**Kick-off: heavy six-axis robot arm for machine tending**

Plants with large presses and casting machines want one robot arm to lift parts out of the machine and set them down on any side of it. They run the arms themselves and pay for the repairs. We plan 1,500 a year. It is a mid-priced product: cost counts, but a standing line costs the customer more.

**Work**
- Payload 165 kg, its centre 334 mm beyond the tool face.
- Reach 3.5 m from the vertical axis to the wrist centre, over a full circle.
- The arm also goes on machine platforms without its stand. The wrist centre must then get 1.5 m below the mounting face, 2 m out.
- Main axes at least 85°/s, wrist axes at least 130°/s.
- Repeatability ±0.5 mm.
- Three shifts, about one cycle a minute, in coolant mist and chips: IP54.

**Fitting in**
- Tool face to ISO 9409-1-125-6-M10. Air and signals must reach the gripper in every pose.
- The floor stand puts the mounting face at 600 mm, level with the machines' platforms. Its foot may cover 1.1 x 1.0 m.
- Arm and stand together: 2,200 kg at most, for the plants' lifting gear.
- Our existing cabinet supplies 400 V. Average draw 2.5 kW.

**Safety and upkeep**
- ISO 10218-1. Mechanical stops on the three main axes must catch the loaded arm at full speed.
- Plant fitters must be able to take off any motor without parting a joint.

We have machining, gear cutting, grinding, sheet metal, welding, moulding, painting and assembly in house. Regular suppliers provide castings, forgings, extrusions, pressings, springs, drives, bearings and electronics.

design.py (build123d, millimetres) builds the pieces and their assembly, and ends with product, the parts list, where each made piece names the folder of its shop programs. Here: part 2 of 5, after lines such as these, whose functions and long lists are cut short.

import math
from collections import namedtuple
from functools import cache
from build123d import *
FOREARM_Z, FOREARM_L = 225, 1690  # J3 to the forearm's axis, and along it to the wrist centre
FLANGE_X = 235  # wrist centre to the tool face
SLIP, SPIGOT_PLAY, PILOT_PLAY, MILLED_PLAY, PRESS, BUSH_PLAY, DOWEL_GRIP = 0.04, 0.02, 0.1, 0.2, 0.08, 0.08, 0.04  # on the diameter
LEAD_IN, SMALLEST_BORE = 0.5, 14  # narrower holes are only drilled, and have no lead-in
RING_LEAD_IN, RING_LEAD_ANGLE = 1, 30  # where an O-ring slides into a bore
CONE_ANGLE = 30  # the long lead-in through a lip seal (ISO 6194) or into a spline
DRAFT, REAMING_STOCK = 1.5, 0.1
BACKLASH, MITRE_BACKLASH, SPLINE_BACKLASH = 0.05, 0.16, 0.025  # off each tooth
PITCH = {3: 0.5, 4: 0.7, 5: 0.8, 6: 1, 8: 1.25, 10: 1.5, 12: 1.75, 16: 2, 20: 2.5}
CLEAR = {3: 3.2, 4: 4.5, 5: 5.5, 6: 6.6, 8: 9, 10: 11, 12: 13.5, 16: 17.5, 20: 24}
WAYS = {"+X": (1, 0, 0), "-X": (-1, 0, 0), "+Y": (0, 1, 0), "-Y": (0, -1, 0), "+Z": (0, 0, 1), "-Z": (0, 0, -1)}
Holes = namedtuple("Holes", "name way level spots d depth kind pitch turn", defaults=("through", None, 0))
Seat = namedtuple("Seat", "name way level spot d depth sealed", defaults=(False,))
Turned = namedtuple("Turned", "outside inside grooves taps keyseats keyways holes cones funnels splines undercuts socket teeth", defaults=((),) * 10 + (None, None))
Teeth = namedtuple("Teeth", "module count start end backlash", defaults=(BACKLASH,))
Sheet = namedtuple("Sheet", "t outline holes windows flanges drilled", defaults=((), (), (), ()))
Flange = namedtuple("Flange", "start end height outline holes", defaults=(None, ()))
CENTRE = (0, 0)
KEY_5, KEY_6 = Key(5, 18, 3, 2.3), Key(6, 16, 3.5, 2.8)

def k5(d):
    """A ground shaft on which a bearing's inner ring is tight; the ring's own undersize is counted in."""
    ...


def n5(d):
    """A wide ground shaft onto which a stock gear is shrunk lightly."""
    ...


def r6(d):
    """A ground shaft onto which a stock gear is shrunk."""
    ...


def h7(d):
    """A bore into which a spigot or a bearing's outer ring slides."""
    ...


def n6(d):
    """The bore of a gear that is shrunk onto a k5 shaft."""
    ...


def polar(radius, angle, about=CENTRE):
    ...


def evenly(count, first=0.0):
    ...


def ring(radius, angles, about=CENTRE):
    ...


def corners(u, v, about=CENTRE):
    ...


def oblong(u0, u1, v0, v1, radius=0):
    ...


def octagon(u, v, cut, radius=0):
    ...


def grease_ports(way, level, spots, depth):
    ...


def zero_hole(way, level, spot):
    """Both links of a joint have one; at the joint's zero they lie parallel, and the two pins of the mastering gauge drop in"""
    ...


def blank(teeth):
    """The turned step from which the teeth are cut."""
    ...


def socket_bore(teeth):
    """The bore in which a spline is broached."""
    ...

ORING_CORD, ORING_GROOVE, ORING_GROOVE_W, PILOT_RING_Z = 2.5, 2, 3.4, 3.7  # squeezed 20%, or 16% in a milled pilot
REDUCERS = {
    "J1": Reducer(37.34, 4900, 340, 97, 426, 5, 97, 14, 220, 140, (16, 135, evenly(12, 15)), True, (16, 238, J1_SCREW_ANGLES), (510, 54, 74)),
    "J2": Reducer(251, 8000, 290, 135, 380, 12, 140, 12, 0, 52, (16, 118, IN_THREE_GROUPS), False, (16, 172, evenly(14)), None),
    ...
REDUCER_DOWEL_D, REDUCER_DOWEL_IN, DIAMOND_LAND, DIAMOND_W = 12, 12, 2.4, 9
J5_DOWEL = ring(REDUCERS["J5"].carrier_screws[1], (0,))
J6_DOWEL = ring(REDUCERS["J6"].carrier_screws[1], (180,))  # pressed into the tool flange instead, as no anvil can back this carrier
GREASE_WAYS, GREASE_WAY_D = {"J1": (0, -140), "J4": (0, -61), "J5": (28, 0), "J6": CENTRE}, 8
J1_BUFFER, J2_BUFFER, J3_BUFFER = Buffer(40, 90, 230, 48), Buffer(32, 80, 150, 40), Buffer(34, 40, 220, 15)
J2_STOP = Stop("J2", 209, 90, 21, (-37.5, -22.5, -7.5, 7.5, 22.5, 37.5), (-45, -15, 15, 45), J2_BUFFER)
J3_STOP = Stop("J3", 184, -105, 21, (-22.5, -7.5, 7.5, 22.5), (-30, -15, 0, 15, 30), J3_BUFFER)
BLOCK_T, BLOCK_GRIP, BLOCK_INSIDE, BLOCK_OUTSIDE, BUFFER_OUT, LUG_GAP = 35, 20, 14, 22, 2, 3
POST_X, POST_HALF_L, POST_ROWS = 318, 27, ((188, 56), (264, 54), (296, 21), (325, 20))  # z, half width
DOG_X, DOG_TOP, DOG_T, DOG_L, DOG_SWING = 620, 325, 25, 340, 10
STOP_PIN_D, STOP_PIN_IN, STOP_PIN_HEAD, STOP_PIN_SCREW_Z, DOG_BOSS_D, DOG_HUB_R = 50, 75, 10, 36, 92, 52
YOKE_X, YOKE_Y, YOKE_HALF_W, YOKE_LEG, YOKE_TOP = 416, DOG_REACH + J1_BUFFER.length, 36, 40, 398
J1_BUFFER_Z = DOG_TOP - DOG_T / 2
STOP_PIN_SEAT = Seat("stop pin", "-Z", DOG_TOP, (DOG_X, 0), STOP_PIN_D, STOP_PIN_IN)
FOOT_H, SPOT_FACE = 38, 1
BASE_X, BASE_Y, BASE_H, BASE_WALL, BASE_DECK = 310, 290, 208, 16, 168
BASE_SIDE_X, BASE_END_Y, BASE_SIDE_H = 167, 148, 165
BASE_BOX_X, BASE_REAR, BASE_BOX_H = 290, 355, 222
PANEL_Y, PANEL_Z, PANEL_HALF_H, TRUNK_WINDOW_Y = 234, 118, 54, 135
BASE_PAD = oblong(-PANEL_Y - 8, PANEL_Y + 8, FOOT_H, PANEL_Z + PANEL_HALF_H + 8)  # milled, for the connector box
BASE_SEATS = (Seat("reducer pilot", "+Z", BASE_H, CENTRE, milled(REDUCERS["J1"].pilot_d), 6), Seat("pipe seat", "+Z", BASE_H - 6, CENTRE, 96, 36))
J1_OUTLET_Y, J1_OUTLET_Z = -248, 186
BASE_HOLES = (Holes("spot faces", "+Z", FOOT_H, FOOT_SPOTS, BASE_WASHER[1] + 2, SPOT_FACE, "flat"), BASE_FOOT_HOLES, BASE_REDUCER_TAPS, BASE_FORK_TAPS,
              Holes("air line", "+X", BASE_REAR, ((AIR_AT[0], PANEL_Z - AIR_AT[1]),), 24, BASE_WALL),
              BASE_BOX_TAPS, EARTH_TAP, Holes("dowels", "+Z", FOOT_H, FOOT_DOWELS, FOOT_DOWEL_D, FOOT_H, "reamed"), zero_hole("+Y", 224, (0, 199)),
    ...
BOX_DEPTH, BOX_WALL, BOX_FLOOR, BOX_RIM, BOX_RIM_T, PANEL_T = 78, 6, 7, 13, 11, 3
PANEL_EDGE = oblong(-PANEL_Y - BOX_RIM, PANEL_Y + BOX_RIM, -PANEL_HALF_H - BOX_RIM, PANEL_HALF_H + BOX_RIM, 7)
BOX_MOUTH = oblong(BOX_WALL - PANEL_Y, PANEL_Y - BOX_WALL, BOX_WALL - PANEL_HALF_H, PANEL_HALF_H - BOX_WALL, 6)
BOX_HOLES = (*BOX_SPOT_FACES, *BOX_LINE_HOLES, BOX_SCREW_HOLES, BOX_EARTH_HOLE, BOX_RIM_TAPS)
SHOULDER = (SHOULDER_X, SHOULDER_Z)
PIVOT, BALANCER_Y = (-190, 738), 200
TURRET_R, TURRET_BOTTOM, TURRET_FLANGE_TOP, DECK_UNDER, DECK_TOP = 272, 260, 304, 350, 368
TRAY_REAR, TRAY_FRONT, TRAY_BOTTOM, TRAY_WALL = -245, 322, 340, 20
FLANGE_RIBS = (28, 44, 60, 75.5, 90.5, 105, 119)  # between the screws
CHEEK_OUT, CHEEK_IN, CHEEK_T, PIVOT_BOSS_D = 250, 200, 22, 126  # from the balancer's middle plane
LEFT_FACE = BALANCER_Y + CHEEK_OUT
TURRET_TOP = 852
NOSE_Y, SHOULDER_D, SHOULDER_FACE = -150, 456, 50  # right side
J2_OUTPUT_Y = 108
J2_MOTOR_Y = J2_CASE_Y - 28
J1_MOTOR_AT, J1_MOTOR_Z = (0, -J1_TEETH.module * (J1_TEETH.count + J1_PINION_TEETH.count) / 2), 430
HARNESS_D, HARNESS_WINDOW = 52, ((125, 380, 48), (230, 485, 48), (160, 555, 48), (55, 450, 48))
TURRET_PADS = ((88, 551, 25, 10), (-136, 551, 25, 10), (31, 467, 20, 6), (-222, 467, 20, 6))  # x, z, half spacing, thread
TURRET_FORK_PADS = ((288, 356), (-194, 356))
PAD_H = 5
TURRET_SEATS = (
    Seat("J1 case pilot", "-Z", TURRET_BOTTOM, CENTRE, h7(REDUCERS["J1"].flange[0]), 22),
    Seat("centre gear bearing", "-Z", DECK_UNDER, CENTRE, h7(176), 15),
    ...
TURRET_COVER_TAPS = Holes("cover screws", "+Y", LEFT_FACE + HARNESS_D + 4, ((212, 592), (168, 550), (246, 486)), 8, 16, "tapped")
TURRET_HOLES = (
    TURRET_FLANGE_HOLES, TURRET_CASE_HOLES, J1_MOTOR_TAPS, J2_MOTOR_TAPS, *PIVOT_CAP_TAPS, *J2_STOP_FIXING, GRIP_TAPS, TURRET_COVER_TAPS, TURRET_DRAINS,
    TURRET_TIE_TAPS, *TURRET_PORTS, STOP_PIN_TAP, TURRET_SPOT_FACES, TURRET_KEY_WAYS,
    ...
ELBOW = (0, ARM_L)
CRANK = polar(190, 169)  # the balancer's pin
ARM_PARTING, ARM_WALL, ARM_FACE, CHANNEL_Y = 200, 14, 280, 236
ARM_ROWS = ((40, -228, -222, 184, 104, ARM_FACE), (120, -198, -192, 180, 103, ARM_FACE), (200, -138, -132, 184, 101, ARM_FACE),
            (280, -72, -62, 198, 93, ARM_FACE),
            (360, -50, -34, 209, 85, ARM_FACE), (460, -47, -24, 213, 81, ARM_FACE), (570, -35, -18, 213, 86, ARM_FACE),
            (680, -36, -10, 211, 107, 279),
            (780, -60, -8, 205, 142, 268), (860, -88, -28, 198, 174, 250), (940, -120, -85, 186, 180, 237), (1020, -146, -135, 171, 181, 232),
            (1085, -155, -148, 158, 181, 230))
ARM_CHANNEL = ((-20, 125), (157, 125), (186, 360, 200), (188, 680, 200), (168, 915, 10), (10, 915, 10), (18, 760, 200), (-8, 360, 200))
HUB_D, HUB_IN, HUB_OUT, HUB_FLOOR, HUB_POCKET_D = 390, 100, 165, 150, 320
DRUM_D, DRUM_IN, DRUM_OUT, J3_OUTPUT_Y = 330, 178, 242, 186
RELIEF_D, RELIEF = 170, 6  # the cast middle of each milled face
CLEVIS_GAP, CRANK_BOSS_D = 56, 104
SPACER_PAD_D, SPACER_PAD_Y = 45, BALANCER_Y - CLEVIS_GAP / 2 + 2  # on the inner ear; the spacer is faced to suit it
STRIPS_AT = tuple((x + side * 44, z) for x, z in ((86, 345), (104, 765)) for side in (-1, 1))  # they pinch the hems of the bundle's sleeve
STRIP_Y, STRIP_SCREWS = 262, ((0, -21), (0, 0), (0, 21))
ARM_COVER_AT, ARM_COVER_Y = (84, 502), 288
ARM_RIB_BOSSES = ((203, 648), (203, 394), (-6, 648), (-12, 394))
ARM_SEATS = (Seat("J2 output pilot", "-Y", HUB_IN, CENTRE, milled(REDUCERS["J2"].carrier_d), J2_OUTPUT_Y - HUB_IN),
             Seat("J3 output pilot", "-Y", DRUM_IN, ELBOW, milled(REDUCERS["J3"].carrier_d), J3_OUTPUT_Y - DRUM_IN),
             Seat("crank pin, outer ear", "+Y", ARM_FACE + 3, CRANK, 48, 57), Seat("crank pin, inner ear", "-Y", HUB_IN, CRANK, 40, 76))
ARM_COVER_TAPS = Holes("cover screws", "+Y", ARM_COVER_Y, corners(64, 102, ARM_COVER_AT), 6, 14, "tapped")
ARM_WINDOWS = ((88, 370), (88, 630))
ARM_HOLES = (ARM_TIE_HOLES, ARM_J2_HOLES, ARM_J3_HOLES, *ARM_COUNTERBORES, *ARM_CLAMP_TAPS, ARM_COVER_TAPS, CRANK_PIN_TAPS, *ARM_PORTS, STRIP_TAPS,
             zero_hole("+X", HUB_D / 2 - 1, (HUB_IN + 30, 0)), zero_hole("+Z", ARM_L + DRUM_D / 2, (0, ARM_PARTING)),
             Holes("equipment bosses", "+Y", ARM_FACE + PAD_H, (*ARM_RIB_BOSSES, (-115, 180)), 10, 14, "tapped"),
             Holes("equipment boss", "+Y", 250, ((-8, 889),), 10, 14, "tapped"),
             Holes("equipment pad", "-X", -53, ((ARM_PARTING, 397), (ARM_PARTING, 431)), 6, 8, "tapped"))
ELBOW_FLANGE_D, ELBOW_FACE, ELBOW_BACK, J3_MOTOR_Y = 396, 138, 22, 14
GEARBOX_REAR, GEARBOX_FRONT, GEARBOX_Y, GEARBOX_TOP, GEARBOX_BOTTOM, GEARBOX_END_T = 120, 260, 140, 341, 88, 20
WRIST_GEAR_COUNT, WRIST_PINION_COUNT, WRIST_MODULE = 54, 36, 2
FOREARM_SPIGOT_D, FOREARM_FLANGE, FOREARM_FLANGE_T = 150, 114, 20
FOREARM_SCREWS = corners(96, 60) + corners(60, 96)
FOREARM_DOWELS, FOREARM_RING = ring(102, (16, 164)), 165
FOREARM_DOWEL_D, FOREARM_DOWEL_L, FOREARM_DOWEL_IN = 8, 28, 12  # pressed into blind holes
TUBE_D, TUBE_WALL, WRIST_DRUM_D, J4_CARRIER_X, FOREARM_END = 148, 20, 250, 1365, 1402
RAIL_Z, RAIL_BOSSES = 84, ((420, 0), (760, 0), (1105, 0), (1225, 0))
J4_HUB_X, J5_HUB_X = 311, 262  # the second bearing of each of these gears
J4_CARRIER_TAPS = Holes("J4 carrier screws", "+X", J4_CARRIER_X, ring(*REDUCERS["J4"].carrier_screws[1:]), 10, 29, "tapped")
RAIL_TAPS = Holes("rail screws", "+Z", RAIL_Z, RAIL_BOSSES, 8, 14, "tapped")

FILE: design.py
FOREARM_JACK_TAPS = Holes("jacking screws", "+X", GEARBOX_FRONT + FOREARM_FLANGE_T, corners(97, 97), 8, FOREARM_FLANGE_T, "tapped through")
J4_INLET_X, J4_INLET_Z = J4_CARRIER_X - 14, -WRIST_DRUM_D / 2 - 3
FOREARM_PORT = grease_ports("-Z", J4_INLET_Z, ((J4_INLET_X, 0),), 10)
FOREARM_HOLES = (J4_CARRIER_TAPS, RAIL_TAPS, FOREARM_JACK_TAPS, zero_hole("-Y", -WRIST_DRUM_D / 2, (J4_CARRIER_X - 4, 0)),
                 Holes("grease way", "-Z", J4_INLET_Z, FOREARM_PORT.spots, 9, GREASE_WAYS["J4"][1] - J4_INLET_Z, "blind"), FOREARM_PORT,
                 Holes("grease way", "+X", J4_CARRIER_X, (GREASE_WAYS["J4"],), GREASE_WAY_D, J4_CARRIER_X - J4_INLET_X, "blind"),
                 Holes("jacking reliefs", "-X", GEARBOX_FRONT, FOREARM_JACK_TAPS.spots, 14, 5, "blind"),
                 Holes("flange screws", "-X", GEARBOX_FRONT, FOREARM_SCREWS, CLEAR[12], FOREARM_FLANGE_T),
                 Holes("dowels", "-X", GEARBOX_FRONT, FOREARM_DOWELS, FOREARM_DOWEL_D, FOREARM_FLANGE_T, "reamed"))
GUARD_REAR, GUARD_FRONT, GUARD_Y, GUARD_TOP, HOLDER_X, VALVE_X = 335, 860, 92, 292, 1160, 590
GUARD_SCREWS = ((590, RAIL_Z - 14), (828, RAIL_Z - 14))
HOSE_D, HOLDER_H, HOLDER_SCREW, RAIL_T = 67, 90, 22, 4  # corrugated conduit NW 56
WRIST_HOLDER_AT = (38, 52)  # the middle of its ring
FITTING_HOLES = Holes("holder and valve screws", "-Z", 0, ((HOLDER_X, -HOLDER_SCREW), (HOLDER_X, HOLDER_SCREW), (VALVE_X, -50), (VALVE_X, 50)),
                      CLEAR[6], RAIL_T)
GUARD_HOLES = Holes("guard screws", "-Y", -GUARD_Y, tuple((x, RAIL_Z + RAIL_T - z) for x, z in GUARD_SCREWS), CLEAR[8], RAIL_T)
HOSE_RAIL = Sheet(  # drawn upside down
    RAIL_T, ((GUARD_REAR + 5, 8 - GUARD_Y), (GUARD_FRONT, 8 - GUARD_Y), (GUARD_FRONT + 40, -45, 20), (1245, -45, 8), (1245, 45, 8),
             (GUARD_FRONT + 40, 45, 20), (GUARD_FRONT, 66, 20), (GUARD_REAR + 5, 66, 8)),
    (*((*spot, CLEAR[8]) for spot in RAIL_BOSSES), *((920 + 35 * k, side * 30, 10) for k in range(5) for side in (1, -1))),
    flanges=(Flange((GUARD_REAR + 5, 8 - GUARD_Y), (GUARD_FRONT, 8 - GUARD_Y), 30),),
    drilled=(FITTING_HOLES, GUARD_HOLES))
VALVE_GUARD = Sheet(3, ((GUARD_REAR, 56), (GUARD_FRONT, 56, 4), (GUARD_FRONT, GUARD_TOP - 48, 20), (GUARD_FRONT - 65, GUARD_TOP),
                        (GUARD_REAR, GUARD_TOP)), (*((*spot, CLEAR[8]) for spot in GUARD_SCREWS), *((x, 166, CLEAR[5]) for x in (590, 685, 758, 790))),
                    flanges=(Flange((GUARD_FRONT - 65, GUARD_TOP), (GUARD_REAR, GUARD_TOP), 20),
                             Flange((GUARD_REAR, GUARD_TOP), (GUARD_REAR, 56), 20)))

# The wrist's drive: three gears in a stack turn three shafts, one inside the other
J6_GEAR_TEETH, J5_GEAR_TEETH, J4_GEAR_TEETH = (Teeth(WRIST_MODULE, WRIST_GEAR_COUNT, start, end)
                                               for start, end in ((146, 162), (168, 184), (200, 218)))
SHORT_PINION_TEETH, LONG_PINION_TEETH = (Teeth(WRIST_MODULE, WRIST_PINION_COUNT, start, end) for start, end in ((22, 42), (54, 76)))
# Each shaft floats between two splined sockets (20 degree involute, centred on the flanks). Its front half is ground down for a steady,
# a ball bearing that runs in the next shaft out. So joined, the three whirl at 5100 rpm; they run at 3000.
# Both halves of a spline are hardened. It is packed with MoS2 paste, which an O-ring on the shaft's neck keeps from being flung out.
SPLINE_NOSE, SPLINE_END, SPLINE_NECK, END_FLOAT = 5, 29, 41, 0.5  # from a shaft's end
SOCKET_RELIEF, SOCKET_L = (6, 11), 46  # from a socket's floor
STEADY_X, JACKET_SQUEEZE = 812, 0.4
Shaft = namedtuple("Shaft", "d bore journal_d start length module count cord")
J4_SHAFT, J5_SHAFT = Shaft(65, 55, 0, 276.5, 1088, 1, 62, 4), Shaft(36, 26, 35, 224.5, 1160, 1, 32, 4.5)
J6_SHAFT = Shaft(18, 0, 17, 170.5, 1263, 0.8, 19, 3.5)
Socket = namedtuple("Socket", "floor mouth bores relief funnel teeth")


def neck_d(shaft):
    return round(shaft.module * (shaft.count - 2.7), 1)


def spline_ring_bore(shaft):
    """The O-ring is stretched onto the neck."""
    return math.ceil(2 * neck_d(shaft)) / 2 - 0.5


def spline_socket(shaft, floor, way=1):
    """From its floor: room for the shaft's nose, an undercut in which the broach runs out, the spline, and a plain bore for the O-ring."""
    def span(*heights):
        return sorted(floor + way * height for height in heights)

    teeth, mouth = Teeth(shaft.module, shaft.count, *span(SOCKET_RELIEF[1], SPLINE_END), SPLINE_BACKLASH), floor + way * SOCKET_L
    bores = ((socket_bore(teeth), *span(0, SPLINE_END)), (shaft.d + 0.5, *span(SPLINE_END, SOCKET_L)))[::way]
    return Socket(floor, mouth, bores, (math.ceil(shaft.module * (shaft.count + 3.2)), *span(*SOCKET_RELIEF)), (mouth, shaft.d + 3), teeth)


def socketed(piece, socket):
    return piece._replace(inside=tuple(sorted(piece.inside + socket.bores, key=lambda step: step[1])), funnels=(socket.funnel,),
                          undercuts=(socket.relief,), socket=socket.teeth)


J4_GEAR_SOCKET, J5_GEAR_SOCKET, J6_GEAR_SOCKET = (spline_socket(shaft, shaft.start - END_FLOAT) for shaft in (J4_SHAFT, J5_SHAFT, J6_SHAFT))
J4_INPUT_SOCKET, J5_QUILL_SOCKET, J6_QUILL_SOCKET = spline_socket(J4_SHAFT, 0, -1), spline_socket(J5_SHAFT, 155), spline_socket(J6_SHAFT, 106)
# The pinions are shrunk on the motor shafts, and the fit alone holds 300 N m. A hard washer bears the end screw's 28 kN over the bore.
GEAR_WASHER = (8.5, 30, 4)  # bore, outside, thickness
WRIST_PINION = Turned(((36, 0, SHORT_PINION_TEETH.start), blank(SHORT_PINION_TEETH)), ((n6(20), 0, 42),), keyways=((KEY_6, 20, 0, 42),),
                      teeth=SHORT_PINION_TEETH)
J4_PINION = Turned(((36, 0, LONG_PINION_TEETH.start), blank(LONG_PINION_TEETH)), ((n6(20), 0, 42), (21, 42, 76)), keyways=((KEY_6, 20, 0, 76),),
                   teeth=LONG_PINION_TEETH)
# The J4 gear runs in two bearings in the forearm, the J5 gear in two inside it, and the J6 gear between that and the housing.
J6_GEAR = socketed(Turned(((k5(15), 131, 140), (20, 140, 146), blank(J6_GEAR_TEETH), (33, 162, 168), (k5(30), 168, 176), (28, 176, J6_GEAR_SOCKET.mouth)),
                          teeth=J6_GEAR_TEETH), J6_GEAR_SOCKET)
J5_GEAR = socketed(Turned((blank(J5_GEAR_TEETH), (54, 184, 200), (k5(50), 200, 208), (48, 208, J5_HUB_X), (k5(45), J5_HUB_X, J5_GEAR_SOCKET.mouth)),
                          ((h7(42), 168, 175), (38, 175, 177), (32, 177, 218), (24, 218, J5_GEAR_SOCKET.floor)), teeth=J5_GEAR_TEETH), J5_GEAR_SOCKET)
J4_GEAR = socketed(Turned((blank(J4_GEAR_TEETH), (86, 218, 254), (k5(80), 254, 265), (78, 265, J4_HUB_X), (k5(75), J4_HUB_X, J4_GEAR_SOCKET.mouth)),
                          ((h7(65), 200, 207), (60, 207, J5_HUB_X - 1), (h7(58), J5_HUB_X - 1, J5_HUB_X + 7.5), (54, J5_HUB_X + 7.5, J4_GEAR_SOCKET.floor)),
                          teeth=J4_GEAR_TEETH), J4_GEAR_SOCKET)

# ---------------------------------------------------------------- wrist: x from the wrist centre, y along J5
SIDE_PINION_TEETH, SIDE_GEAR_TEETH = Teeth(2, 50, 4, 20), Teeth(2, 100, 4, 20)
CROSS = (-SIDE_GEAR_TEETH.module * (SIDE_PINION_TEETH.count + SIDE_GEAR_TEETH.count) / 2, 0)  # the axis of the two cross shafts
WRIST_REAR = J4_CARRIER_X + REDUCERS["J4"].case_to - FOREARM_L
WRIST_FLANGE_R, WRIST_FLANGE_T, WRIST_PILOT_D = 107, 20, 172
FORK_Y, HAND_Y, CHEEK_R, CHEEK_TAIL_R, SIDE_ROOM_D = 62, 59, 122, 68, 214
J5_SHIFT = 37  # the J5 gears lie further out than the J6 gears by their reducer
J6_COVER_Y = 126
J5_COVER_Y = -J6_COVER_Y - J5_SHIFT
Mitre = namedtuple("Mitre", "module count face front back hub_d bore key")  # front and back from the cone's apex
SMALL_MITRE, LARGE_MITRE = Mitre(2.5, 20, 10, 19.5, 40, 26, 15, KEY_5), Mitre(2.5, 28, 10, 33, 52, 56, 42, KEY_6)  # the small nests in the large one's dish
SHIM_T = 1  # chosen at assembly: under each cartridge's flange for its backlash, behind the tail bearing to take up the gear stack's end play
# A bevel cartridge counts from the same apex.
SLEEVE_D, SLEEVE_FLANGE_D, SLEEVE_TIP, SLEEVE_LAND, CARTRIDGE_BEARINGS, CARTRIDGE_END = 75, 98, 45, 80, (55, 81), 93
# Both cheeks carry the tilting housing: one through the J5 reducer, the other through a ball bearing on the nose of the pivot's sleeve
SUPPORT_BORE, SUPPORT_D, SUPPORT_W = 50, 72, 12
SUPPORT_SHOULDER = SLEEVE_TIP - 1
SLEEVE_NOSE = SUPPORT_SHOULDER - SUPPORT_W
SLEEVE_RING_Z = 73  # only the sleeve on the J5 pivot leads outside, and gets an O-ring
SLEEVE_SPOTS = ring(43.5, evenly(4, 45))
SLEEVE_HOLES = Holes("screws", "+Z", SLEEVE_LAND + 6, SLEEVE_SPOTS, CLEAR[5], 6)
CARTRIDGE_SLEEVE = Turned(((k5(SUPPORT_BORE), SLEEVE_NOSE, SUPPORT_SHOULDER), (56, SUPPORT_SHOULDER, SLEEVE_TIP),
                           (SLEEVE_D - SPIGOT_PLAY, SLEEVE_TIP, SLEEVE_LAND + SHIM_T), (SLEEVE_FLANGE_D, SLEEVE_LAND + SHIM_T, SLEEVE_LAND + 6),
                           (56, SLEEVE_LAND + 6, CARTRIDGE_END)),
                          ((44, SLEEVE_NOSE, SLEEVE_TIP), (h7(42), SLEEVE_TIP, 67), (37, 67, 81), (h7(42), 81, CARTRIDGE_END)),
                          grooves=((SLEEVE_D - 2 * ORING_GROOVE, SLEEVE_RING_Z - ORING_GROOVE_W / 2, SLEEVE_RING_Z + ORING_GROOVE_W / 2),),
                          holes=(SLEEVE_HOLES,), cones=((SLEEVE_TIP, SLEEVE_D - 5),))
BEARING_SPACER = Turned(((26, 67, 81),), ((20.2, 67, 81),))
SMALL_KEY_AT, LARGE_KEY_AT, GEAR_KEY_AT = 30, 43, CARTRIDGE_END + 9.5
# The wrist's gears are shrunk on: the fit alone carries the peak torque, so their keys don't hammer.
MITRE_SHAFT = Turned(((r6(15), 20, 40), (26, 40, 55), (k5(20), 55, CARTRIDGE_END + 19)),
                     taps=((6, "-Z", 13), (8, "+Z", 17)), keyseats=((KEY_5, 15, SMALL_KEY_AT), (KEY_6, 20, GEAR_KEY_AT)))
LARGE_SEAT, LARGE_KEY = (n5(LARGE_MITRE.bore), LARGE_MITRE.front, LARGE_MITRE.back), (KEY_6, LARGE_MITRE.bore, LARGE_KEY_AT)
J5_CROSS_SHAFT = Turned((LARGE_SEAT, (50, 52, 58), (26, 58, 55 + J5_SHIFT), (k5(20), 55 + J5_SHIFT, CARTRIDGE_END + J5_SHIFT + 19)),
                        taps=((8, "+Z", 17),), keyseats=(LARGE_KEY, (KEY_6, 20, GEAR_KEY_AT + J5_SHIFT)))
# The J6 quill's front bearing lies behind the large gear's seat, under the thick collar; the spacer is faced to leave no end play.
QUILL_BEARINGS, QUILL_BEARING_W, QUILL_BORE = (53, 90), 10, socket_bore(J5_QUILL_SOCKET.teeth)
J5_QUILL = socketed(Turned((LARGE_SEAT, (58, 52, 56), (k5(50), 56, 84), (50 - SLIP, 84, J5_QUILL_SOCKET.mouth)),
                           ((QUILL_BORE, LARGE_MITRE.front, QUILL_BEARINGS[0]), (h7(30), QUILL_BEARINGS[0], QUILL_BEARINGS[0] + QUILL_BEARING_W),
                            (26, QUILL_BEARINGS[0] + QUILL_BEARING_W, QUILL_BEARINGS[1]), (h7(30), QUILL_BEARINGS[1], 102),
                            (QUILL_BORE, 102, J5_QUILL_SOCKET.floor)),
                           grooves=((47, 79, 81.15),), keyseats=(LARGE_KEY,), cones=((J5_QUILL_SOCKET.mouth, 45),)), J5_QUILL_SOCKET)
J6_QUILL = socketed(Turned(((r6(15), 20, 40), (k5(17), 40, 100), (21, 100, 102), (26, 102, J6_QUILL_SOCKET.mouth)), taps=((6, "-Z", 13),),
                           keyseats=((KEY_5, 15, SMALL_KEY_AT),)), J6_QUILL_SOCKET)
QUILL_SPACER = Turned(((21, SMALL_MITRE.back, QUILL_BEARINGS[0]),), ((17.1, SMALL_MITRE.back, QUILL_BEARINGS[0]),))
QUILL_SEAL, QUILL_SEAL_Z = (50, 62, 7), 62  # in the J4 input gear: it keeps the wrist's grease out of the shafts
PULLER_TAPS = Holes("puller threads", "+Z", 20, ring(28, (90, 270)), 8, 16, "tapped through")
SIDE_PINION = Turned(((27, 0, 4), blank(SIDE_PINION_TEETH)), ((n6(20), 0, 20),), keyways=((KEY_6, 20, 0, 20),),
                     holes=(PULLER_TAPS,), teeth=SIDE_PINION_TEETH)
SIDE_GEAR = Turned(((27, 0, 4), blank(SIDE_GEAR_TEETH)), ((n6(20), 0, 20),), keyways=((KEY_6, 20, 0, 20),),
                   holes=(Holes("lightening holes", "+Z", 20, ring(62, evenly(8, 22.5)), 36, 16), PULLER_TAPS), teeth=SIDE_GEAR_TEETH)
J5_FLANGE_Y = -HAND_Y - REDUCERS["J5"].flange[1]
WRIST_SEATS = (
    Seat("J4 case pilot", "-X", WRIST_REAR, CENTRE, h7(WRIST_PILOT_D), 11, sealed=True), Seat("quill bearing", "-X", WRIST_REAR + 11, CENTRE, 80, 23),
    Seat("mitre way", "-X", WRIST_REAR + 34, CENTRE, SLEEVE_D, 34),
    *(seat for spot, depth in ((CROSS, 40), (CENTRE, 19))
      for seat in (Seat("cartridge land", "+Y", SLEEVE_LAND + 3, spot, 100, 3),
                   Seat("cartridge", "+Y", SLEEVE_LAND, spot, SLEEVE_D, depth, sealed=spot == CENTRE))),
    Seat("J5 gear room", "-Y", J5_COVER_Y, CENTRE, SIDE_ROOM_D, J5_FLANGE_Y - J5_COVER_Y),
    Seat("J5 case pilot", "-Y", J5_FLANGE_Y, CENTRE, h7(REDUCERS["J5"].case_d), 27, sealed=True),
    Seat("cartridge land", "-Y", -SLEEVE_LAND - J5_SHIFT - 3, CROSS, 100, 3), Seat("cartridge", "-Y", -SLEEVE_LAND - J5_SHIFT, CROSS, SLEEVE_D, 38))
WRIST_COVER_SPOTS = ring(114.5, (0, 45, 90, 135, -135, -90, -45)) + ring(61, (95, 150, -150, -95), CROSS)
WRIST_COVER_T, GASKET_T = 6, 0.5
WRIST_COVER_TAPS = tuple(Holes("cover screws", way, level, WRIST_COVER_SPOTS, 6, 14, "tapped")
                         for way, level in (("+Y", J6_COVER_Y), ("-Y", J5_COVER_Y)))
WRIST_COVER_HOLES = Holes("screws", "+Z", WRIST_COVER_T, WRIST_COVER_SPOTS, CLEAR[6], WRIST_COVER_T)
WRIST_COVER_PORT = grease_ports("+Z", WRIST_COVER_T, ((-70, 0),), WRIST_COVER_T)
WRIST_FLANGE_HOLES = Holes("J4 case screws", "-X", WRIST_REAR, ring(*REDUCERS["J4"].case_screws[1:]), CLEAR[10], WRIST_FLANGE_T)
RETAINER_TAPS = Holes("retainer screws", "-X", WRIST_REAR + 11, ring(49, evenly(4, 45)), 6, 12, "tapped")
J5_CASE_TAPS = Holes("J5 case screws", "-Y", J5_FLANGE_Y, ring(*REDUCERS["J5"].case_screws[1:]), 8, 18, "tapped")
WRIST_DRAINS = Holes("drains", "+Y", SLEEVE_LAND + 3, ring(98, (72, -108)), 8, SLEEVE_LAND + 3 - FORK_Y, "tapped through")
WRIST_JACK_TAPS = Holes("push-out holes", "-Y", J5_FLANGE_Y, WRIST_DRAINS.spots, 8, -J5_FLANGE_Y - FORK_Y, "tapped through")  # plugged, like the drains
WRIST_JACK_RELIEFS = Holes("push-out reliefs", "-Y", J5_FLANGE_Y, WRIST_DRAINS.spots, 14, 5, "blind")
J4_OUTLET = grease_ports("+X", WRIST_REAR + 38, ((0, 70),), 27)
NECK_X, NECK_PAD_Z, NECK_SCREWS = -165, -52.5, ((0, -18), (0, 18))
NECK_PLATE = Sheet(3, oblong(-19, 19, -27, 27, 5), tuple((*spot, CLEAR[4]) for spot in NECK_SCREWS))  # the conduit rubs on it, not on the aluminium
NECK_TAPS = Holes("neck plate screws", "-Z", NECK_PAD_Z, tuple((NECK_X, y) for _, y in NECK_SCREWS), 4, 8.5, "tapped")
WRIST_HOLES = (*WRIST_COVER_TAPS, WRIST_FLANGE_HOLES, RETAINER_TAPS, J5_CASE_TAPS, WRIST_DRAINS, WRIST_JACK_TAPS, WRIST_JACK_RELIEFS, J4_OUTLET,
               NECK_TAPS, zero_hole("+Y", WRIST_FLANGE_R, (WRIST_REAR + 10, 0)), zero_hole("+Z", CHEEK_R, (0, FORK_Y + 10)),
               Holes("cartridge screws", "+Y", SLEEVE_LAND, tuple((x + at[0], z) for at in (CROSS, CENTRE) for x, z in SLEEVE_SPOTS), 5, 12,
                     "tapped"),
               Holes("cartridge screws", "-Y", -SLEEVE_LAND - J5_SHIFT, tuple((x + CROSS[0], z) for x, z in SLEEVE_SPOTS), 5, 12, "tapped"))
RETAINER_D, RETAINER_BORE, RETAINER_T = 114, 72, 3
TOOL_FLANGE_T = 20
J6_OUTPUT_X = FLANGE_X - TOOL_FLANGE_T
NOSE_X, NOSE_T, NOSE_BORE, HAND_HUB_D, HOSE_PAD_Y = J6_OUTPUT_X - REDUCERS["J6"].case_to, 20, 100, 140, -102
HAND_CORE_D = 66  # as cast, under the cartridge's and the support bearing's seats
HAND_SEATS = (Seat("J6 case pilot", "+X", NOSE_X, CENTRE, NOSE_BORE, NOSE_X - SLEEVE_LAND),
              Seat("cartridge", "+X", SLEEVE_LAND, CENTRE, SLEEVE_D, 39),
              Seat("J5 seal", "+Y", HAND_Y, CENTRE, 95, 10), Seat("sleeve way", "+Y", HAND_Y - 10, CENTRE, 78, HAND_Y - 10 - SUPPORT_SHOULDER),
              Seat("J5 support bearing", "+Y", SUPPORT_SHOULDER, CENTRE, h7(SUPPORT_D), SUPPORT_W + 2),
              Seat("J5 output pilot", "-Y", -HAND_Y, CENTRE, h7(REDUCERS["J5"].pilot_d), 6))
J5_OUTPUT_TAPS = Holes("J5 output screws", "-Y", -HAND_Y, ring(*REDUCERS["J5"].carrier_screws[1:]), 10, 23, "tapped")
HAND_DOWEL_HOLE = Holes("J5 output dowel", "-Y", -HAND_Y, J5_DOWEL, REDUCER_DOWEL_D, REDUCER_DOWEL_IN + 1, "reamed blind")
J6_CASE_TAPS = Holes("J6 case screws", "+X", NOSE_X, ring(*REDUCERS["J6"].case_screws[1:]), 8, NOSE_T, "tapped through")
HAND_HOSE_TAPS = Holes("hose holder screws", "-Y", HOSE_PAD_Y, ((NOSE_X - NOSE_T / 2, -HOLDER_SCREW), (NOSE_X - NOSE_T / 2, HOLDER_SCREW)), 6, 14,
                       "tapped")
HAND_PORTS = tuple(grease_ports(way, side * HAND_HUB_D / 2, ((0, -20),), 35) for way, side in (("+Z", 1), ("-Z", -1)))
# A drift passes through the pivot and the hollow carrier, and backs the J5 input gear while its side gear is pressed on.
ANVIL_WAY = Holes("anvil way", "-Y", 6 - HAND_Y, (CENTRE,), 25, 17)
HAND_HOLES = (J5_OUTPUT_TAPS, J6_CASE_TAPS, HAND_HOSE_TAPS, Holes("cartridge screws", "+X", SLEEVE_LAND, SLEEVE_SPOTS, 5, 12, "tapped"),
              *HAND_PORTS, Holes("grease way", "-Y", 6 - HAND_Y, (GREASE_WAYS["J5"],), GREASE_WAY_D, 17),
              HAND_DOWEL_HOLE, ANVIL_WAY, zero_hole("+Z", HAND_HUB_D / 2, CENTRE))
# The tool face is ISO 9409-1-125-6-M10: pilot 160 h8, recess 80 H7, dowel 10 H7.
TOOL_FLANGE_HOLES = Holes("output screws", "+Z", 11, ring(*REDUCERS["J6"].carrier_screws[1:]), CLEAR[8], 11)
TOOL_FLANGE_DOWEL_HOLE = Holes("J6 output dowel", "-Z", 0, J6_DOWEL, REDUCER_DOWEL_D - DOWEL_GRIP, REDUCER_DOWEL_IN, "reamed")
J6_OUTLET = Holes("grease outlet", "+Z", TOOL_FLANGE_T - 8, (CENTRE,), 8, 7, "tapped through")
TOOL_FLANGE = Turned(((160, 0, TOOL_FLANGE_T),), ((REDUCERS["J6"].pilot_d, 0, 5), (80, TOOL_FLANGE_T - 8, TOOL_FLANGE_T)), holes=(
    TOOL_FLANGE_HOLES, Holes("counterbores", "+Z", TOOL_FLANGE_T, TOOL_FLANGE_HOLES.spots, 14, 9, "flat"),
    Holes("tool screws", "+Z", TOOL_FLANGE_T, ring(62.5, evenly(6, 30)), 10, TOOL_FLANGE_T, "tapped through"),
    Holes("tool dowel", "+Z", TOOL_FLANGE_T, ring(62.5, (0,)), 10, TOOL_FLANGE_T, "reamed"), TOOL_FLANGE_DOWEL_HOLE, J6_OUTLET,
    zero_hole("+Y", 80, (0, 7))))


# ================================================================ features
def point(way, level, spot):
    """The point at that level along the axis, with spot as its other two coordinates."""
    u, v = spot[:2]
    return Vector(*{"X": (level, u, v), "Y": (u, level, v), "Z": (u, v, level)}[way[-1]])


def face_at(way, level=0, spot=CENTRE):
    return Plane(point(way, level, spot), x_dir=(0, 1, 0) if way[-1] == "X" else (1, 0, 0), z_dir=WAYS[way])


def on(way, level=0, spot=CENTRE):
    return face_at(way, level, spot).location


def profile(outline):
    """A sketch through the corners (u, v) or (u, v, radius)."""
    area = sum(a[0] * b[1] - a[1] * b[0] for a, b in zip(outline, (*outline[1:], outline[0])))
    with BuildSketch() as sketch:
        Polygon(*[corner[:2] for corner in (outline if area > 0 else outline[::-1])], align=None)
        for u, v, *radius in outline:
            if radius and radius[0]:
                fillet(sketch.vertices().sort_by_distance((u, v, 0))[0], radius[0])
    return sketch.sketch

def slab(axis, start, end, outline, draft=0.0):
    """An outline extruded along an axis, narrowing toward its end by the draft."""
    plane = face_at(("+" if end > start else "-") + axis, start)
    flat = [(*tuple(plane.to_local_coords(point(axis, start, corner)))[:2], *corner[2:]) for corner in outline]
    with BuildPart() as part:
        extrude(profile(flat), abs(end - start), taper=draft)
    return part.part.moved(plane.location)


def barrel(axis, outline, spot=CENTRE):
    """An outline of (radius, level) corners revolved about an axis through the spot."""
    with BuildPart() as part:
        revolve(Plane.XZ * profile(outline), Axis.Z)
    return part.part.moved(on("+" + axis, 0, spot))


def boss(axis, start, end, d, spot=CENTRE, draft=0.0, edge=0):
    narrow = abs(end - start) * math.tan(math.radians(draft))
    return barrel(axis, ((0, start), (d / 2, start), (d / 2 - narrow, end, edge), (0, end)), spot)


def sleeve(bore, d, start, end, edge=0):
    return barrel("Z", oblong(bore / 2, d / 2, start, end, edge))


def face_groove(bore, level, down=1):
    """The groove for an O-ring of that bore, in a face at that level."""
    return sleeve(bore + ORING_CORD - ORING_GROOVE_W, bore + ORING_CORD + ORING_GROOVE_W, *sorted((level + down, level - down * ORING_GROOVE)))


def radial_groove(bore, middle):
    return sleeve(bore, bore + 3 * ORING_GROOVE, middle - ORING_GROOVE_W / 2, middle + ORING_GROOVE_W / 2)


def tap_drill(d, pitch=None):
    return round(d - (pitch or PITCH[d]) + 0.01, 1)


def drill_point(d):
    return d / 2 / math.tan(math.radians(59))


def drilled(*patterns):
    """What drills, taps and reamers take out."""
    cuts = []
    for holes in patterns:
        r, depth = holes.d / 2, holes.depth
        if holes.kind == "tapped":
            core, deep = tap_drill(holes.d, holes.pitch), depth + 3 * (holes.pitch or PITCH[holes.d])
            end = ((r, -depth), (core / 2, -depth), (core / 2, -deep), (0, -deep - drill_point(core)))
        elif holes.kind == "reamed blind":
            end = ((r, -depth), (r - REAMING_STOCK, -depth), (r - REAMING_STOCK, -depth - 1), (0, -depth - 1 - drill_point(holes.d - 2 * REAMING_STOCK)))
        elif holes.kind == "blind":
            end = ((r, -depth), (0, -depth - drill_point(holes.d)))
        else:
            depth += holes.kind != "flat"
            end = ((r, -depth), (0, -depth))
        tool = barrel("Z", ((0, 1), (r, 1), *end))
        cuts += [tool.moved(Rot(0, 0, holes.turn) * on(holes.way, holes.level, spot)) for spot in holes.spots]
    return cuts


def seat_lead_in(seat):
    """Its width, and its angle to the axis."""
    return (RING_LEAD_IN, RING_LEAD_ANGLE) if seat.sealed else (LEAD_IN, 45)


def bored(*seats):
    """Round seats, each with its lead-in."""
    cuts = []
    for seat in seats:
        r, (width, angle) = seat.d / 2, seat_lead_in(seat)
        tool = barrel("Z", ((0, 1), (r + width, 1), (r + width, 0), (r, -width / math.tan(math.radians(angle))), (r, -seat.depth), (0, -seat.depth)))
        cuts.append(tool.moved(on(seat.way, seat.level, seat.spot)))
    return cuts


def stepped(steps, cones=(), inside=False):
    """The (radius, z) line along steps of (diameter, from, to), with a lead-in or a cone at each free edge."""
    line, out, cones = [], -1 if inside else 1, dict(cones)

    def edge(d, z, neighbour, inward):
        if z in cones:
            return [(cones[z] / 2, z), (d / 2, z + inward * abs(d - cones[z]) / 2 / math.tan(math.radians(CONE_ANGLE)))]
        if inside and d < SMALLEST_BORE or neighbour and out * (d - neighbour[0]) <= 3 * LEAD_IN:
            return [(d / 2, z)]
        return [(d / 2 - out * LEAD_IN, z), (d / 2, z + inward * LEAD_IN)]

    for before, (d, start, end), after in zip((None, *steps), steps, (*steps[1:], None)):
        for z, neighbour, inward in ((start, before, 1), (end, after, -1)):
            line += [(d / 2, z)] if neighbour and out * (d - neighbour[0]) < 0 else edge(d, z, neighbour, inward)[::inward]
    return list(dict.fromkeys(line))


def bore_line(piece):
    """The (radius, z) line of a turned piece's inside; it lies on the axis where the piece is solid."""
    steps, z = [], piece.outside[0][1]
    for step in (*piece.inside, (None, piece.outside[-1][2], None)):
        steps += [(0, z, step[1])] * (step[1] > z) + [step] * (step[0] is not None)
        z = step[2]
    return stepped(steps, piece.funnels, inside=True)


def centre_taps(piece):
    ends = {"-Z": piece.outside[0][1], "+Z": piece.outside[-1][2]}
    return [Holes("end thread", way, ends[way], (CENTRE,), d, depth, "tapped") for d, way, depth in piece.taps]


def half_tooth(module, count, radius, backlash=BACKLASH):
    """Half the angle, in degrees, of a 20 degree involute tooth at that radius."""
    pitch_r = module * count / 2
    base_r = pitch_r * math.cos(math.radians(20))
    unwound = [math.tan(a) - a for a in (math.acos(base_r / max(r, base_r)) for r in (pitch_r, radius))]
    return math.degrees((math.pi * module / 2 - backlash) / (2 * pitch_r) + unwound[0] - unwound[1])


def flutes(teeth, left, right, root=()):
    """A groove between two curved flanks, once for each tooth."""
    with BuildPart() as groove:
        with BuildSketch(Plane.XY.offset(teeth.start)):
            with BuildLine():
                ThreePointArc(*left)
                ThreePointArc(*right)
                Line(left[-1], right[-1])
                Polyline(left[0], *root, right[0])
            make_face()
        extrude(amount=teeth.end - teeth.start, dir=(0, 0, 1))
    return [groove.part.moved(Rot(0, 0, angle)) for angle in evenly(teeth.count)]


def tooth_gaps(teeth):
    """What the hob takes out."""
    module, count = teeth.module, teeth.count
    pitch_r = module * count / 2
    root_r, tip_r = pitch_r - 1.25 * module, pitch_r + 1.2 * module
    foot_r = max(root_r, pitch_r * math.cos(math.radians(20)))
    flank = [(r, half_tooth(module, count, r, teeth.backlash)) for r in (foot_r, pitch_r, tip_r)]
    root = [polar(root_r, flank[0][1]), polar(root_r, 360 / count - flank[0][1])] if foot_r > root_r else []
    return flutes(teeth, [polar(r, a) for r, a in flank], [polar(r, 360 / count - a) for r, a in flank], root)


def socket_flank(teeth):
    """Radius and half angle of a broached groove, from just inside the bore to its bottom."""
    pitch_r = teeth.module * teeth.count / 2
    return [(r, half_tooth(teeth.module, teeth.count, r, -teeth.backlash)) for r in (socket_bore(teeth) / 2 - 0.1, pitch_r, pitch_r + 1.2 * teeth.module)]


def socket_grooves(teeth):
    """What the spline broach takes out."""
    return flutes(teeth, *([polar(r, side * a) for r, a in socket_flank(teeth)] for side in (-1, 1)))


def key_shape(key, d, z):
    """A parallel key as it lies in a shaft of that diameter, on the +x side."""
    with BuildPart() as part:
        with BuildSketch(face_at("+X", d / 2 - key.sunk, (0, z))):
            SlotOverall(key.length, key.width, rotation=90)
        extrude(amount=key.sunk + key.room - 0.3)
    return part.part


def keyway(key, d, start, end):
    return slab("Z", start, end, oblong(0, d / 2 + key.room, -(key.width + SLIP) / 2, (key.width + SLIP) / 2))


@cache
def turned(piece):
    """A turned piece along z, with its grooves, threads, key seats, holes, splines and teeth."""
    with BuildPart() as part:
        revolve(Plane.XZ * profile((*stepped(piece.outside, piece.cones), *bore_line(piece)[::-1])), Axis.Z)
        for d, start, end in piece.grooves:
            add(sleeve(d, d + 6, start, end), mode=Mode.SUBTRACT)
        for d, start, end in piece.undercuts:
            add(boss("Z", start, end, d), mode=Mode.SUBTRACT)
        for seat in piece.keyseats:
            add(key_shape(*seat), mode=Mode.SUBTRACT)
        for way in piece.keyways:
            add(keyway(*way), mode=Mode.SUBTRACT)
        if piece.taps or piece.holes:
            add(drilled(*centre_taps(piece), *piece.holes), mode=Mode.SUBTRACT)
        for spline in piece.splines:
            add(tooth_gaps(spline), mode=Mode.SUBTRACT)
        if piece.socket:
            add(socket_grooves(piece.socket), mode=Mode.SUBTRACT)
        if piece.teeth:
            add(tooth_gaps(piece.teeth), mode=Mode.SUBTRACT)
    return part.part


def pierced(outline, holes=(), windows=()):
    with BuildSketch() as sketch:
        add(profile(outline))
        for window in windows:
            add(profile(window), mode=Mode.SUBTRACT)
        for u, v, d in holes:
            with Locations((u, v)):
                Circle(d / 2, mode=Mode.SUBTRACT)
    return sketch.sketch


@cache
def folded(sheet):
    """A sheet piece on z = 0, its flanges bent up square with an inside radius of one thickness."""
    t = sheet.t
    with BuildPart() as part:
        extrude(pierced(sheet.outline, sheet.holes, sheet.windows), t)
        for flange in sheet.flanges:
            start, along = Vector(flange.start), Vector(flange.end) - Vector(flange.start)
            out = along.normalized().cross(Vector(0, 0, 1))
            with BuildSketch(Plane(start + Vector(0, 0, 2 * t), x_dir=out, z_dir=along)):
                Circle(2 * t)
                Circle(t, mode=Mode.SUBTRACT)
                Rectangle(2 * t, 2 * t, align=Align.MIN, mode=Mode.INTERSECT)
            extrude(amount=along.length)
            leg = pierced(flange.outline or oblong(0, along.length, 2 * t, flange.height), flange.holes)
            extrude(Plane(start + out * t, x_dir=along, z_dir=out) * leg, t)
        if sheet.drilled:
            add(drilled(*sheet.drilled), mode=Mode.SUBTRACT)
    return part.part


# ================================================================ castings: the outer body, the cored rooms, then seats and holes
def coved(half):
    """The fillets between the base's foot and a block of that half width."""
    flank = ((half + 26, FOOT_H - 3, 0), (half + 26, FOOT_H - 0.3, 0), (half - 1.5, FOOT_H - 0.3, 26), (half - 1.5, FOOT_H + 28, 0))
    return [(side * u, z, radius) for side in (1, -1) for u, z, radius in flank[::side]]


@cache
def base_body():
    post = []
    for z, half in POST_ROWS:
        half_l = POST_HALF_L + (POST_ROWS[-1][0] - z) * math.tan(math.radians(DRAFT))
        post.append(Plane.XY.offset(z) * profile(oblong(POST_X - half_l, POST_X + half_l, -half, half, 8)).face())
    with BuildPart() as body:
        add(slab("Z", FOOT_H, 0, octagon(BASE_X, BASE_Y, 32, 6), DRAFT))
        add(slab("Z", FOOT_H, BASE_SIDE_H, oblong(-BASE_SIDE_X, BASE_SIDE_X, -BASE_Y, BASE_Y, 10), DRAFT))
        add(slab("Z", FOOT_H, BASE_SIDE_H - 4, oblong(-BASE_X, 0, -BASE_END_Y, BASE_END_Y, 10), DRAFT))
        add(slab("Y", 6 - BASE_Y, BASE_Y - 6, coved(BASE_SIDE_X)))
        add(slab("X", 6 - BASE_X, 0, coved(BASE_END_Y)))
        add(slab("Z", FOOT_H, BASE_H - 8, oblong(150, BASE_BOX_X + 20, -BASE_END_Y, BASE_END_Y, 10), DRAFT))
        add(slab("Z", FOOT_H, BASE_BOX_H, oblong(BASE_BOX_X, BASE_REAR - 2, -BASE_Y - 7, BASE_Y + 7, 10), 1))
        add(slab("X", BASE_REAR - 10, BASE_REAR, BASE_PAD))
        add(barrel("Z", ((0, FOOT_H), (264, FOOT_H), (260, 168, 10), (226, 190, 15), (222, BASE_H), (0, BASE_H))))
        add(slab("Z", BASE_SIDE_H - 10, 198, oblong(-285, -200, 40, 100, 8), 3))  # equipment pad
        add(slab("Z", BASE_SIDE_H - 5, BASE_H - 5, oblong(-18, 18, J1_OUTLET_Y, -200, 8), DRAFT))  # boss of the grease outlet
        add(slab("Z", BASE_SIDE_H - 5, 188, oblong(22, 110, 4 - BASE_Y, -170, 32), 45))  # blend from the side block to the cone
        loft(post, ruled=True)
    return body.part


def base_rooms():
    """Inside."""
    wall = BASE_WALL
    return [barrel("Z", ((0, -30), (246, -30), (243, 150, 20), (208, BASE_DECK, 20), (0, BASE_DECK))),
            slab("Z", -30, BASE_SIDE_H - wall, oblong(wall - BASE_SIDE_X, BASE_SIDE_X - wall, wall - BASE_Y, BASE_Y - wall, 12), 1),
            slab("Z", -30, BASE_SIDE_H - 4 - wall, oblong(wall - BASE_X, BASE_BOX_X - 4, wall - BASE_END_Y, BASE_END_Y - wall, 12), 1),
            slab("X", 190, BASE_BOX_X + 30, oblong(wall + 5 - BASE_END_Y, BASE_END_Y - wall - 5, FOOT_H + wall + 2, BASE_DECK - 4, 12)),
            slab("X", BASE_BOX_X + wall, BASE_REAR - wall, oblong(wall - BASE_Y - 3, BASE_Y + 3 - wall, FOOT_H + wall, BASE_BOX_H - 22, 12)),
            slab("X", BASE_REAR - wall - 5, BASE_REAR + 30, oblong(-TRUNK_WINDOW_Y, TRUNK_WINDOW_Y, PANEL_Z - 46, PANEL_Z + 46, 12)),
            slab("X", -BASE_X - 20, 25 - BASE_X, oblong(-24, 24, -30, 80, 8)),
            *(slab("Z", -30, 3, oblong(-x, x, -y, y)) for x, y in ((BASE_SIDE_X - 8, BASE_Y + 9), (BASE_X + 9, BASE_END_Y - 8)))]  # it stands on its four corners


def make_base():
    with BuildPart() as part:
        add(base_body())
        add(base_rooms(), mode=Mode.SUBTRACT)
        add(bored(*BASE_SEATS), mode=Mode.SUBTRACT)
        add(drilled(*BASE_HOLES), mode=Mode.SUBTRACT)
    return part.part


@cache
def connector_box_body():
    with BuildPart() as body:
        add(slab("Z", BOX_DEPTH, 0, oblong(-PANEL_Y, PANEL_Y, -PANEL_HALF_H, PANEL_HALF_H, 12), DRAFT))
        add(slab("Z", BOX_DEPTH, BOX_DEPTH - BOX_RIM_T, PANEL_EDGE, DRAFT))
        add(slab("Z", BOX_DEPTH, BOX_FLOOR, BOX_MOUTH, DRAFT), mode=Mode.SUBTRACT)
    return body.part


def make_connector_box():
    with BuildPart() as part:
        add(connector_box_body())
        add(drilled(*BOX_HOLES), mode=Mode.SUBTRACT)
    return part.part


@cache
def turret_body():
    sag = LEFT_FACE * math.tan(math.radians(1))  # the tray's draft
    inner, floor_top = LEFT_FACE - CHEEK_T, DECK_TOP
    yoke_out, yoke_under = YOKE_Y + YOKE_LEG, J1_BUFFER_Z + J1_BUFFER.d / 2 + 3
    with BuildPart() as body:
        # flange, gear case and the J1 motor's tower
        add(barrel("Z", ((0, TURRET_BOTTOM), (TURRET_R, TURRET_BOTTOM), (TURRET_R, TURRET_FLANGE_TOP, 8), (220, TURRET_FLANGE_TOP, 3),
                         (220, DECK_TOP, 5), (112, DECK_TOP, 8), (100, DECK_TOP + 18, 6), (0, DECK_TOP + 18))))
        add(slab("Z", TURRET_FLANGE_TOP - 12, J1_MOTOR_Z, oblong(-90, 90, -TURRET_R, J1_MOTOR_AT[1] + 90, 18)))
        # tray: floor, rear wall with its notch, left cheek
        add(slab("X", TRAY_REAR + 5, TRAY_FRONT,
                 ((-10, TRAY_BOTTOM - sag), (inner + 5, TRAY_BOTTOM + 1), (inner + 5, floor_top + 25), (inner - 2, floor_top + 25),
                  (inner - 2, floor_top, 15), (-10, floor_top))))
        add(slab("Y", BALANCER_Y - 90, BALANCER_Y + 90, ((250, floor_top + 1), (300, floor_top - 18, 30), (TRAY_FRONT + 1, floor_top - 18),
                                                         (TRAY_FRONT + 1, floor_top + 1))), mode=Mode.SUBTRACT)  # the balancer dips here
        rib = slab("Z", TURRET_FLANGE_TOP - 10, TRAY_BOTTOM + 5, oblong(210, TURRET_R - 10, -8, 8, 5))
        add([rib.moved(Rot(0, 0, angle)) for angle in FLANGE_RIBS])
        add(slab("X", TRAY_REAR, TRAY_REAR + TRAY_WALL,
                 ((-10, TRAY_BOTTOM - sag), (inner + 5, TRAY_BOTTOM + 1), (inner + 5, 700), (408, 700), (405, 668, 30), (284, 438, 12),
                  (242, 438, 12), (135, 523, 40), (50, 540, 40), (-10, 660))))
        add(slab("X", TRAY_REAR + 2, TRAY_REAR + TRAY_WALL - 2, ((-10, 440), (-30, 495, 80), (-120, 565, 15), (-45, 700), (-10, 700))))  # gusset
        add(slab("X", TRAY_REAR + 2, TRAY_REAR - 8, oblong(30, 125, 490, 520, 5), 10))  # equipment pad
        add(slab("Y", inner, LEFT_FACE,
                 ((TRAY_REAR - 1, TRAY_BOTTOM, 4), (325, TRAY_BOTTOM, 6), (318, 420, 80), (245, 626, 20), (-140, 803, 60), (TRAY_REAR - 1, 803, 25)),
                 DRAFT))
        # right cheek, running forward as a strut into the nose
        add(slab("Y", 0, -CHEEK_T - 3,
                 ((TRAY_REAR - 1, TURRET_FLANGE_TOP - 10), (200, TURRET_FLANGE_TOP - 10), (200, 420), (620, 420), (620, 770), (330, 720, 200),
                  (-140, 803, 60), (TRAY_REAR - 1, 803, 25)), DRAFT))
        add(slab("Y", 0, NOSE_Y,
                 ((104, 450, 20), (185, 450, 10), (185, 325, 10), (330, 335, 100), (680, 385), (680, 805), (400, 650, 300), (104, 560, 40)), DRAFT))
        add(slab("Y", 0, -110, oblong(95, 240, TURRET_FLANGE_TOP - 8, 470, 6), DRAFT))
        add(barrel("Y", ((0, SHOULDER_FACE), (SHOULDER_D / 2 - 1.5, SHOULDER_FACE), (SHOULDER_D / 2, 0), (SHOULDER_D / 2 - 5, NOSE_Y - 4, 8),
                         (0, NOSE_Y - 4)), SHOULDER))
        add(slab("Y", 0, -45, ((575, 760), (690, 790), (630, TURRET_TOP, 12), (600, TURRET_TOP, 12)), DRAFT))  # lifting lug
        for side in (1, -1):
            add(boss("Y", BALANCER_Y + side * CHEEK_IN, BALANCER_Y + side * (CHEEK_OUT + 3), PIVOT_BOSS_D, PIVOT, DRAFT))
        add(slab("Y", LEFT_FACE - 1, LEFT_FACE + 2, oblong(TRAY_REAR + 3, PIVOT[0] + 40, 650, PIVOT[1], 6), 15))  # ledge under the pivot
        # the J1 stop: the dog's boss, and the yoke that carries the buffers
        add(boss("Z", DOG_TOP, 432, DOG_BOSS_D, STOP_PIN_SEAT.spot))
        add(slab("X", YOKE_X - YOKE_HALF_W, YOKE_X + YOKE_HALF_W,
                 [(side * y, z, 3) for side in (1, -1)
                  for y, z in ((YOKE_Y, yoke_under), (YOKE_Y, yoke_under - 46), (yoke_out, yoke_under - 46), (yoke_out, YOKE_TOP))[::side]]))
        add(slab("Y", 0, 112, oblong(TRAY_REAR + 2, TRAY_REAR + 22, TURRET_FLANGE_TOP - 10, TRAY_BOTTOM + 5, 4), 1))
        add(slab("Y", -10, -110, oblong(TRAY_REAR, TRAY_REAR + 24, 362, 388, 5), 1))  # equipment pad
        for x, z, half, thread in TURRET_PADS:
            add(slab("Y", LEFT_FACE - 1, LEFT_FACE + PAD_H,
                     oblong(x - 2 * thread - 2, x + 2 * thread + 2, z - half - 2 * thread, z + half + 2 * thread, 8), 15))
        for x, z in TURRET_FORK_PADS:
            add(slab("Y", LEFT_FACE - 12, LEFT_FACE + PAD_H, oblong(x - 44, x + 44, z - 14, z + 16, 5), 3))
        for spot in TURRET_COVER_TAPS.spots:
            add(boss("Y", LEFT_FACE - 1, TURRET_COVER_TAPS.level, 24, spot, 2))
        add(boss("Y", NOSE_Y - 5, J2_MOTOR_Y - 3, 408, SHOULDER, 2, 10), mode=Mode.SUBTRACT)
    return body.part


def turret_rooms():
    """Inside."""
    return [boss("Z", TURRET_BOTTOM - 30, DECK_UNDER, 404, edge=5), boss("Z", J1_MOTOR_Z + 30, DECK_TOP, 108, J1_MOTOR_AT, edge=10),
            boss("Z", DECK_TOP + 5, DECK_UNDER - 10, 68, J1_MOTOR_AT),
            slab("Y", -CHEEK_T - 1, NOSE_Y + 18,
                 ((126, 470, 10), (207, 470, 20), (207, 347, 15), (330, 357, 80), (540, 388, 15), (478, 520, 150), (482, 668, 15), (408, 630, 200),
                  (126, 543, 20))),
            slab("Y", -CHEEK_T - 3, -92, oblong(114, 230, DECK_TOP + 4, 500, 12)),
            *(boss("Y", 30, NOSE_Y - 30, 110, spot, 1) for spot in ((275, 500), (405, 500))),
            slab("Y", 5, -CHEEK_T - 8, oblong(-75, 75, DECK_TOP + 18, 520, 20)), slab("Y", LEFT_FACE - CHEEK_T - 5, LEFT_FACE + 20, HARNESS_WINDOW)]


def make_turret():
    with BuildPart() as part:
        add(turret_body())
        add(turret_rooms(), mode=Mode.SUBTRACT)
        add(bored(*TURRET_SEATS, STOP_PIN_SEAT), mode=Mode.SUBTRACT)
        add(drilled(*TURRET_HOLES), mode=Mode.SUBTRACT)
    return part.part


def arm_loft(rows, wall=0):
    """The arm's beam, widest at the parting; with a wall, the room inside it."""
    lean = math.tan(math.radians(DRAFT + 0.5))
    sections = []
    for z, rear, rear_out, front, inner, outer in rows:
        if wall:
            outline = oblong((rear + rear_out) / 2 + wall + 2, front - wall - 2, inner + wall, CHANNEL_Y - wall, 14)
        else:
            back, out = ARM_PARTING - inner, outer - ARM_PARTING
            outline = ((rear, ARM_PARTING), (rear + back * lean, inner, min(18, back / 2)), (front - back * lean, inner, min(18, back / 2)),
                       (front, ARM_PARTING), (front - out * lean, outer, 9), (rear_out, outer, 9))
        sections.append(Plane.XY.offset(z) * profile(outline).face())
    with BuildPart() as beam:
        loft(sections)
    return beam.part


def lug_outline(stop, about):
    """The root of a stop lug; each flank lies parallel to its buffer's face when they meet."""
    return [(*polar(r, stop.lug_angle + side * (stop.lug_spread - math.degrees(math.asin((stop.buffer.length / 2 - 1) / r))), about), 4)
            for r, side in ((stop.r - 11, -1), (stop.r + BLOCK_OUTSIDE, -1), (stop.r + BLOCK_OUTSIDE, 1), (stop.r - 11, 1), (stop.r - 11, 0))]


@cache
def lower_arm_body():
    with BuildPart() as body:
        add(arm_loft(ARM_ROWS))
        add(slab("Y", ARM_FACE + 5, CHANNEL_Y, ARM_CHANNEL, 4), mode=Mode.SUBTRACT)
        add(barrel("Y", ((0, HUB_IN), (HUB_D / 2 - 2, HUB_IN), (HUB_D / 2, HUB_OUT, 12), (0, HUB_OUT))))
        add(barrel("Y", ((0, DRUM_IN), (DRUM_D / 2 - 1, DRUM_IN), (DRUM_D / 2, ARM_PARTING), (DRUM_D / 2 - 1, DRUM_OUT - 9, 10),
                         (146, DRUM_OUT - 8, 8), (138, DRUM_OUT, 8),
                         (90, DRUM_OUT, 6), (78, DRUM_OUT - 8, 6), (0, DRUM_OUT - 8)), ELBOW))
        add(barrel("Y", ((0, HUB_IN), (CRANK_BOSS_D / 2 - 3, HUB_IN), (CRANK_BOSS_D / 2, ARM_PARTING), (CRANK_BOSS_D / 2 - 3, ARM_FACE + 3),
                         (0, ARM_FACE + 3)), CRANK))
        add([boss("Y", CHANNEL_Y - 2, ARM_COVER_Y, 24, spot, 2) for spot in ARM_COVER_TAPS.spots])
        add([boss("Y", ARM_PARTING, ARM_FACE + PAD_H, 34, spot, 2, 3) for spot in (*ARM_RIB_BOSSES, (-115, 180))])
        add([slab("Y", CHANNEL_Y - 2, STRIP_Y, oblong(x - 9, x + 9, z - 31, z + 31, 5), 2) for x, z in STRIPS_AT])
        add(boss("Y", ARM_PARTING, 250, 30, (-8, 889), 2, 3))
        for side in (1, -1):
            add(slab("Y", ARM_PARTING, ARM_PARTING + side * 22, oblong(-53, -30, 378, 450, 5), 1))
        add([boss("Y", face, floor + RELIEF, RELIEF_D, spot, 10)
             for face, floor, spot in ((HUB_IN, J2_OUTPUT_Y, CENTRE), (DRUM_IN, J3_OUTPUT_Y, ELBOW))], mode=Mode.SUBTRACT)
        # lugs that meet the stops of J2 and J3
        add(slab("Y", HUB_IN + 15, SHOULDER_FACE + LUG_GAP, lug_outline(J2_STOP, CENTRE), DRAFT))
        add(slab("Y", DRUM_IN + 10, ELBOW_FACE + LUG_GAP, lug_outline(J3_STOP, ELBOW), DRAFT))
    return body.part


def lower_arm_rooms():
    with BuildPart() as pocket:  # the recess round the J2 screws, and the clevis for the balancer's eye
        add(boss("Y", ARM_FACE + 30, HUB_FLOOR + 3, HUB_POCKET_D + 4, draft=DRAFT, edge=8))
        add(boss("Y", HUB_FLOOR + 4, HUB_FLOOR - RELIEF, RELIEF_D, draft=10))
        add(slab("X", 0, 220, ((HUB_OUT + 1, 0), (HUB_OUT + 1, 90, 20), (ARM_FACE + 30, 185), (ARM_FACE + 30, 0))))
        add(boss("Y", HUB_IN, ARM_FACE + 40, CRANK_BOSS_D + 2, CRANK), mode=Mode.SUBTRACT)
        add(slab("Y", BALANCER_Y - CLEVIS_GAP / 2, BALANCER_Y + CLEVIS_GAP / 2,
                 ((-260, -30), (-60, -30), (-60, 90), (-115, 130, 20), (-95, 290), (-260, 290))))
        add(boss("Y", SPACER_PAD_Y - 4, SPACER_PAD_Y, SPACER_PAD_D, CRANK), mode=Mode.SUBTRACT)
    root = slab("Y", 116, CHANNEL_Y - ARM_WALL - 1,
                ((-92, 160, 12), (0, 184, 100), (95, 156, 40), (166, 146, 12), (176, 290), (-42, 290), (-84, 225, 20)))
    return [pocket.part, root, arm_loft(ARM_ROWS[3:10], ARM_WALL), *(boss("Y", ARM_PARTING - 30, 50, 96, spot, 2) for spot in ARM_WINDOWS)]


def make_lower_arm():
    with BuildPart() as part:
        add(lower_arm_body())
        add(lower_arm_rooms(), mode=Mode.SUBTRACT)
        add(bored(*ARM_SEATS), mode=Mode.SUBTRACT)
        add(drilled(*ARM_HOLES), mode=Mode.SUBTRACT)
    return part.part
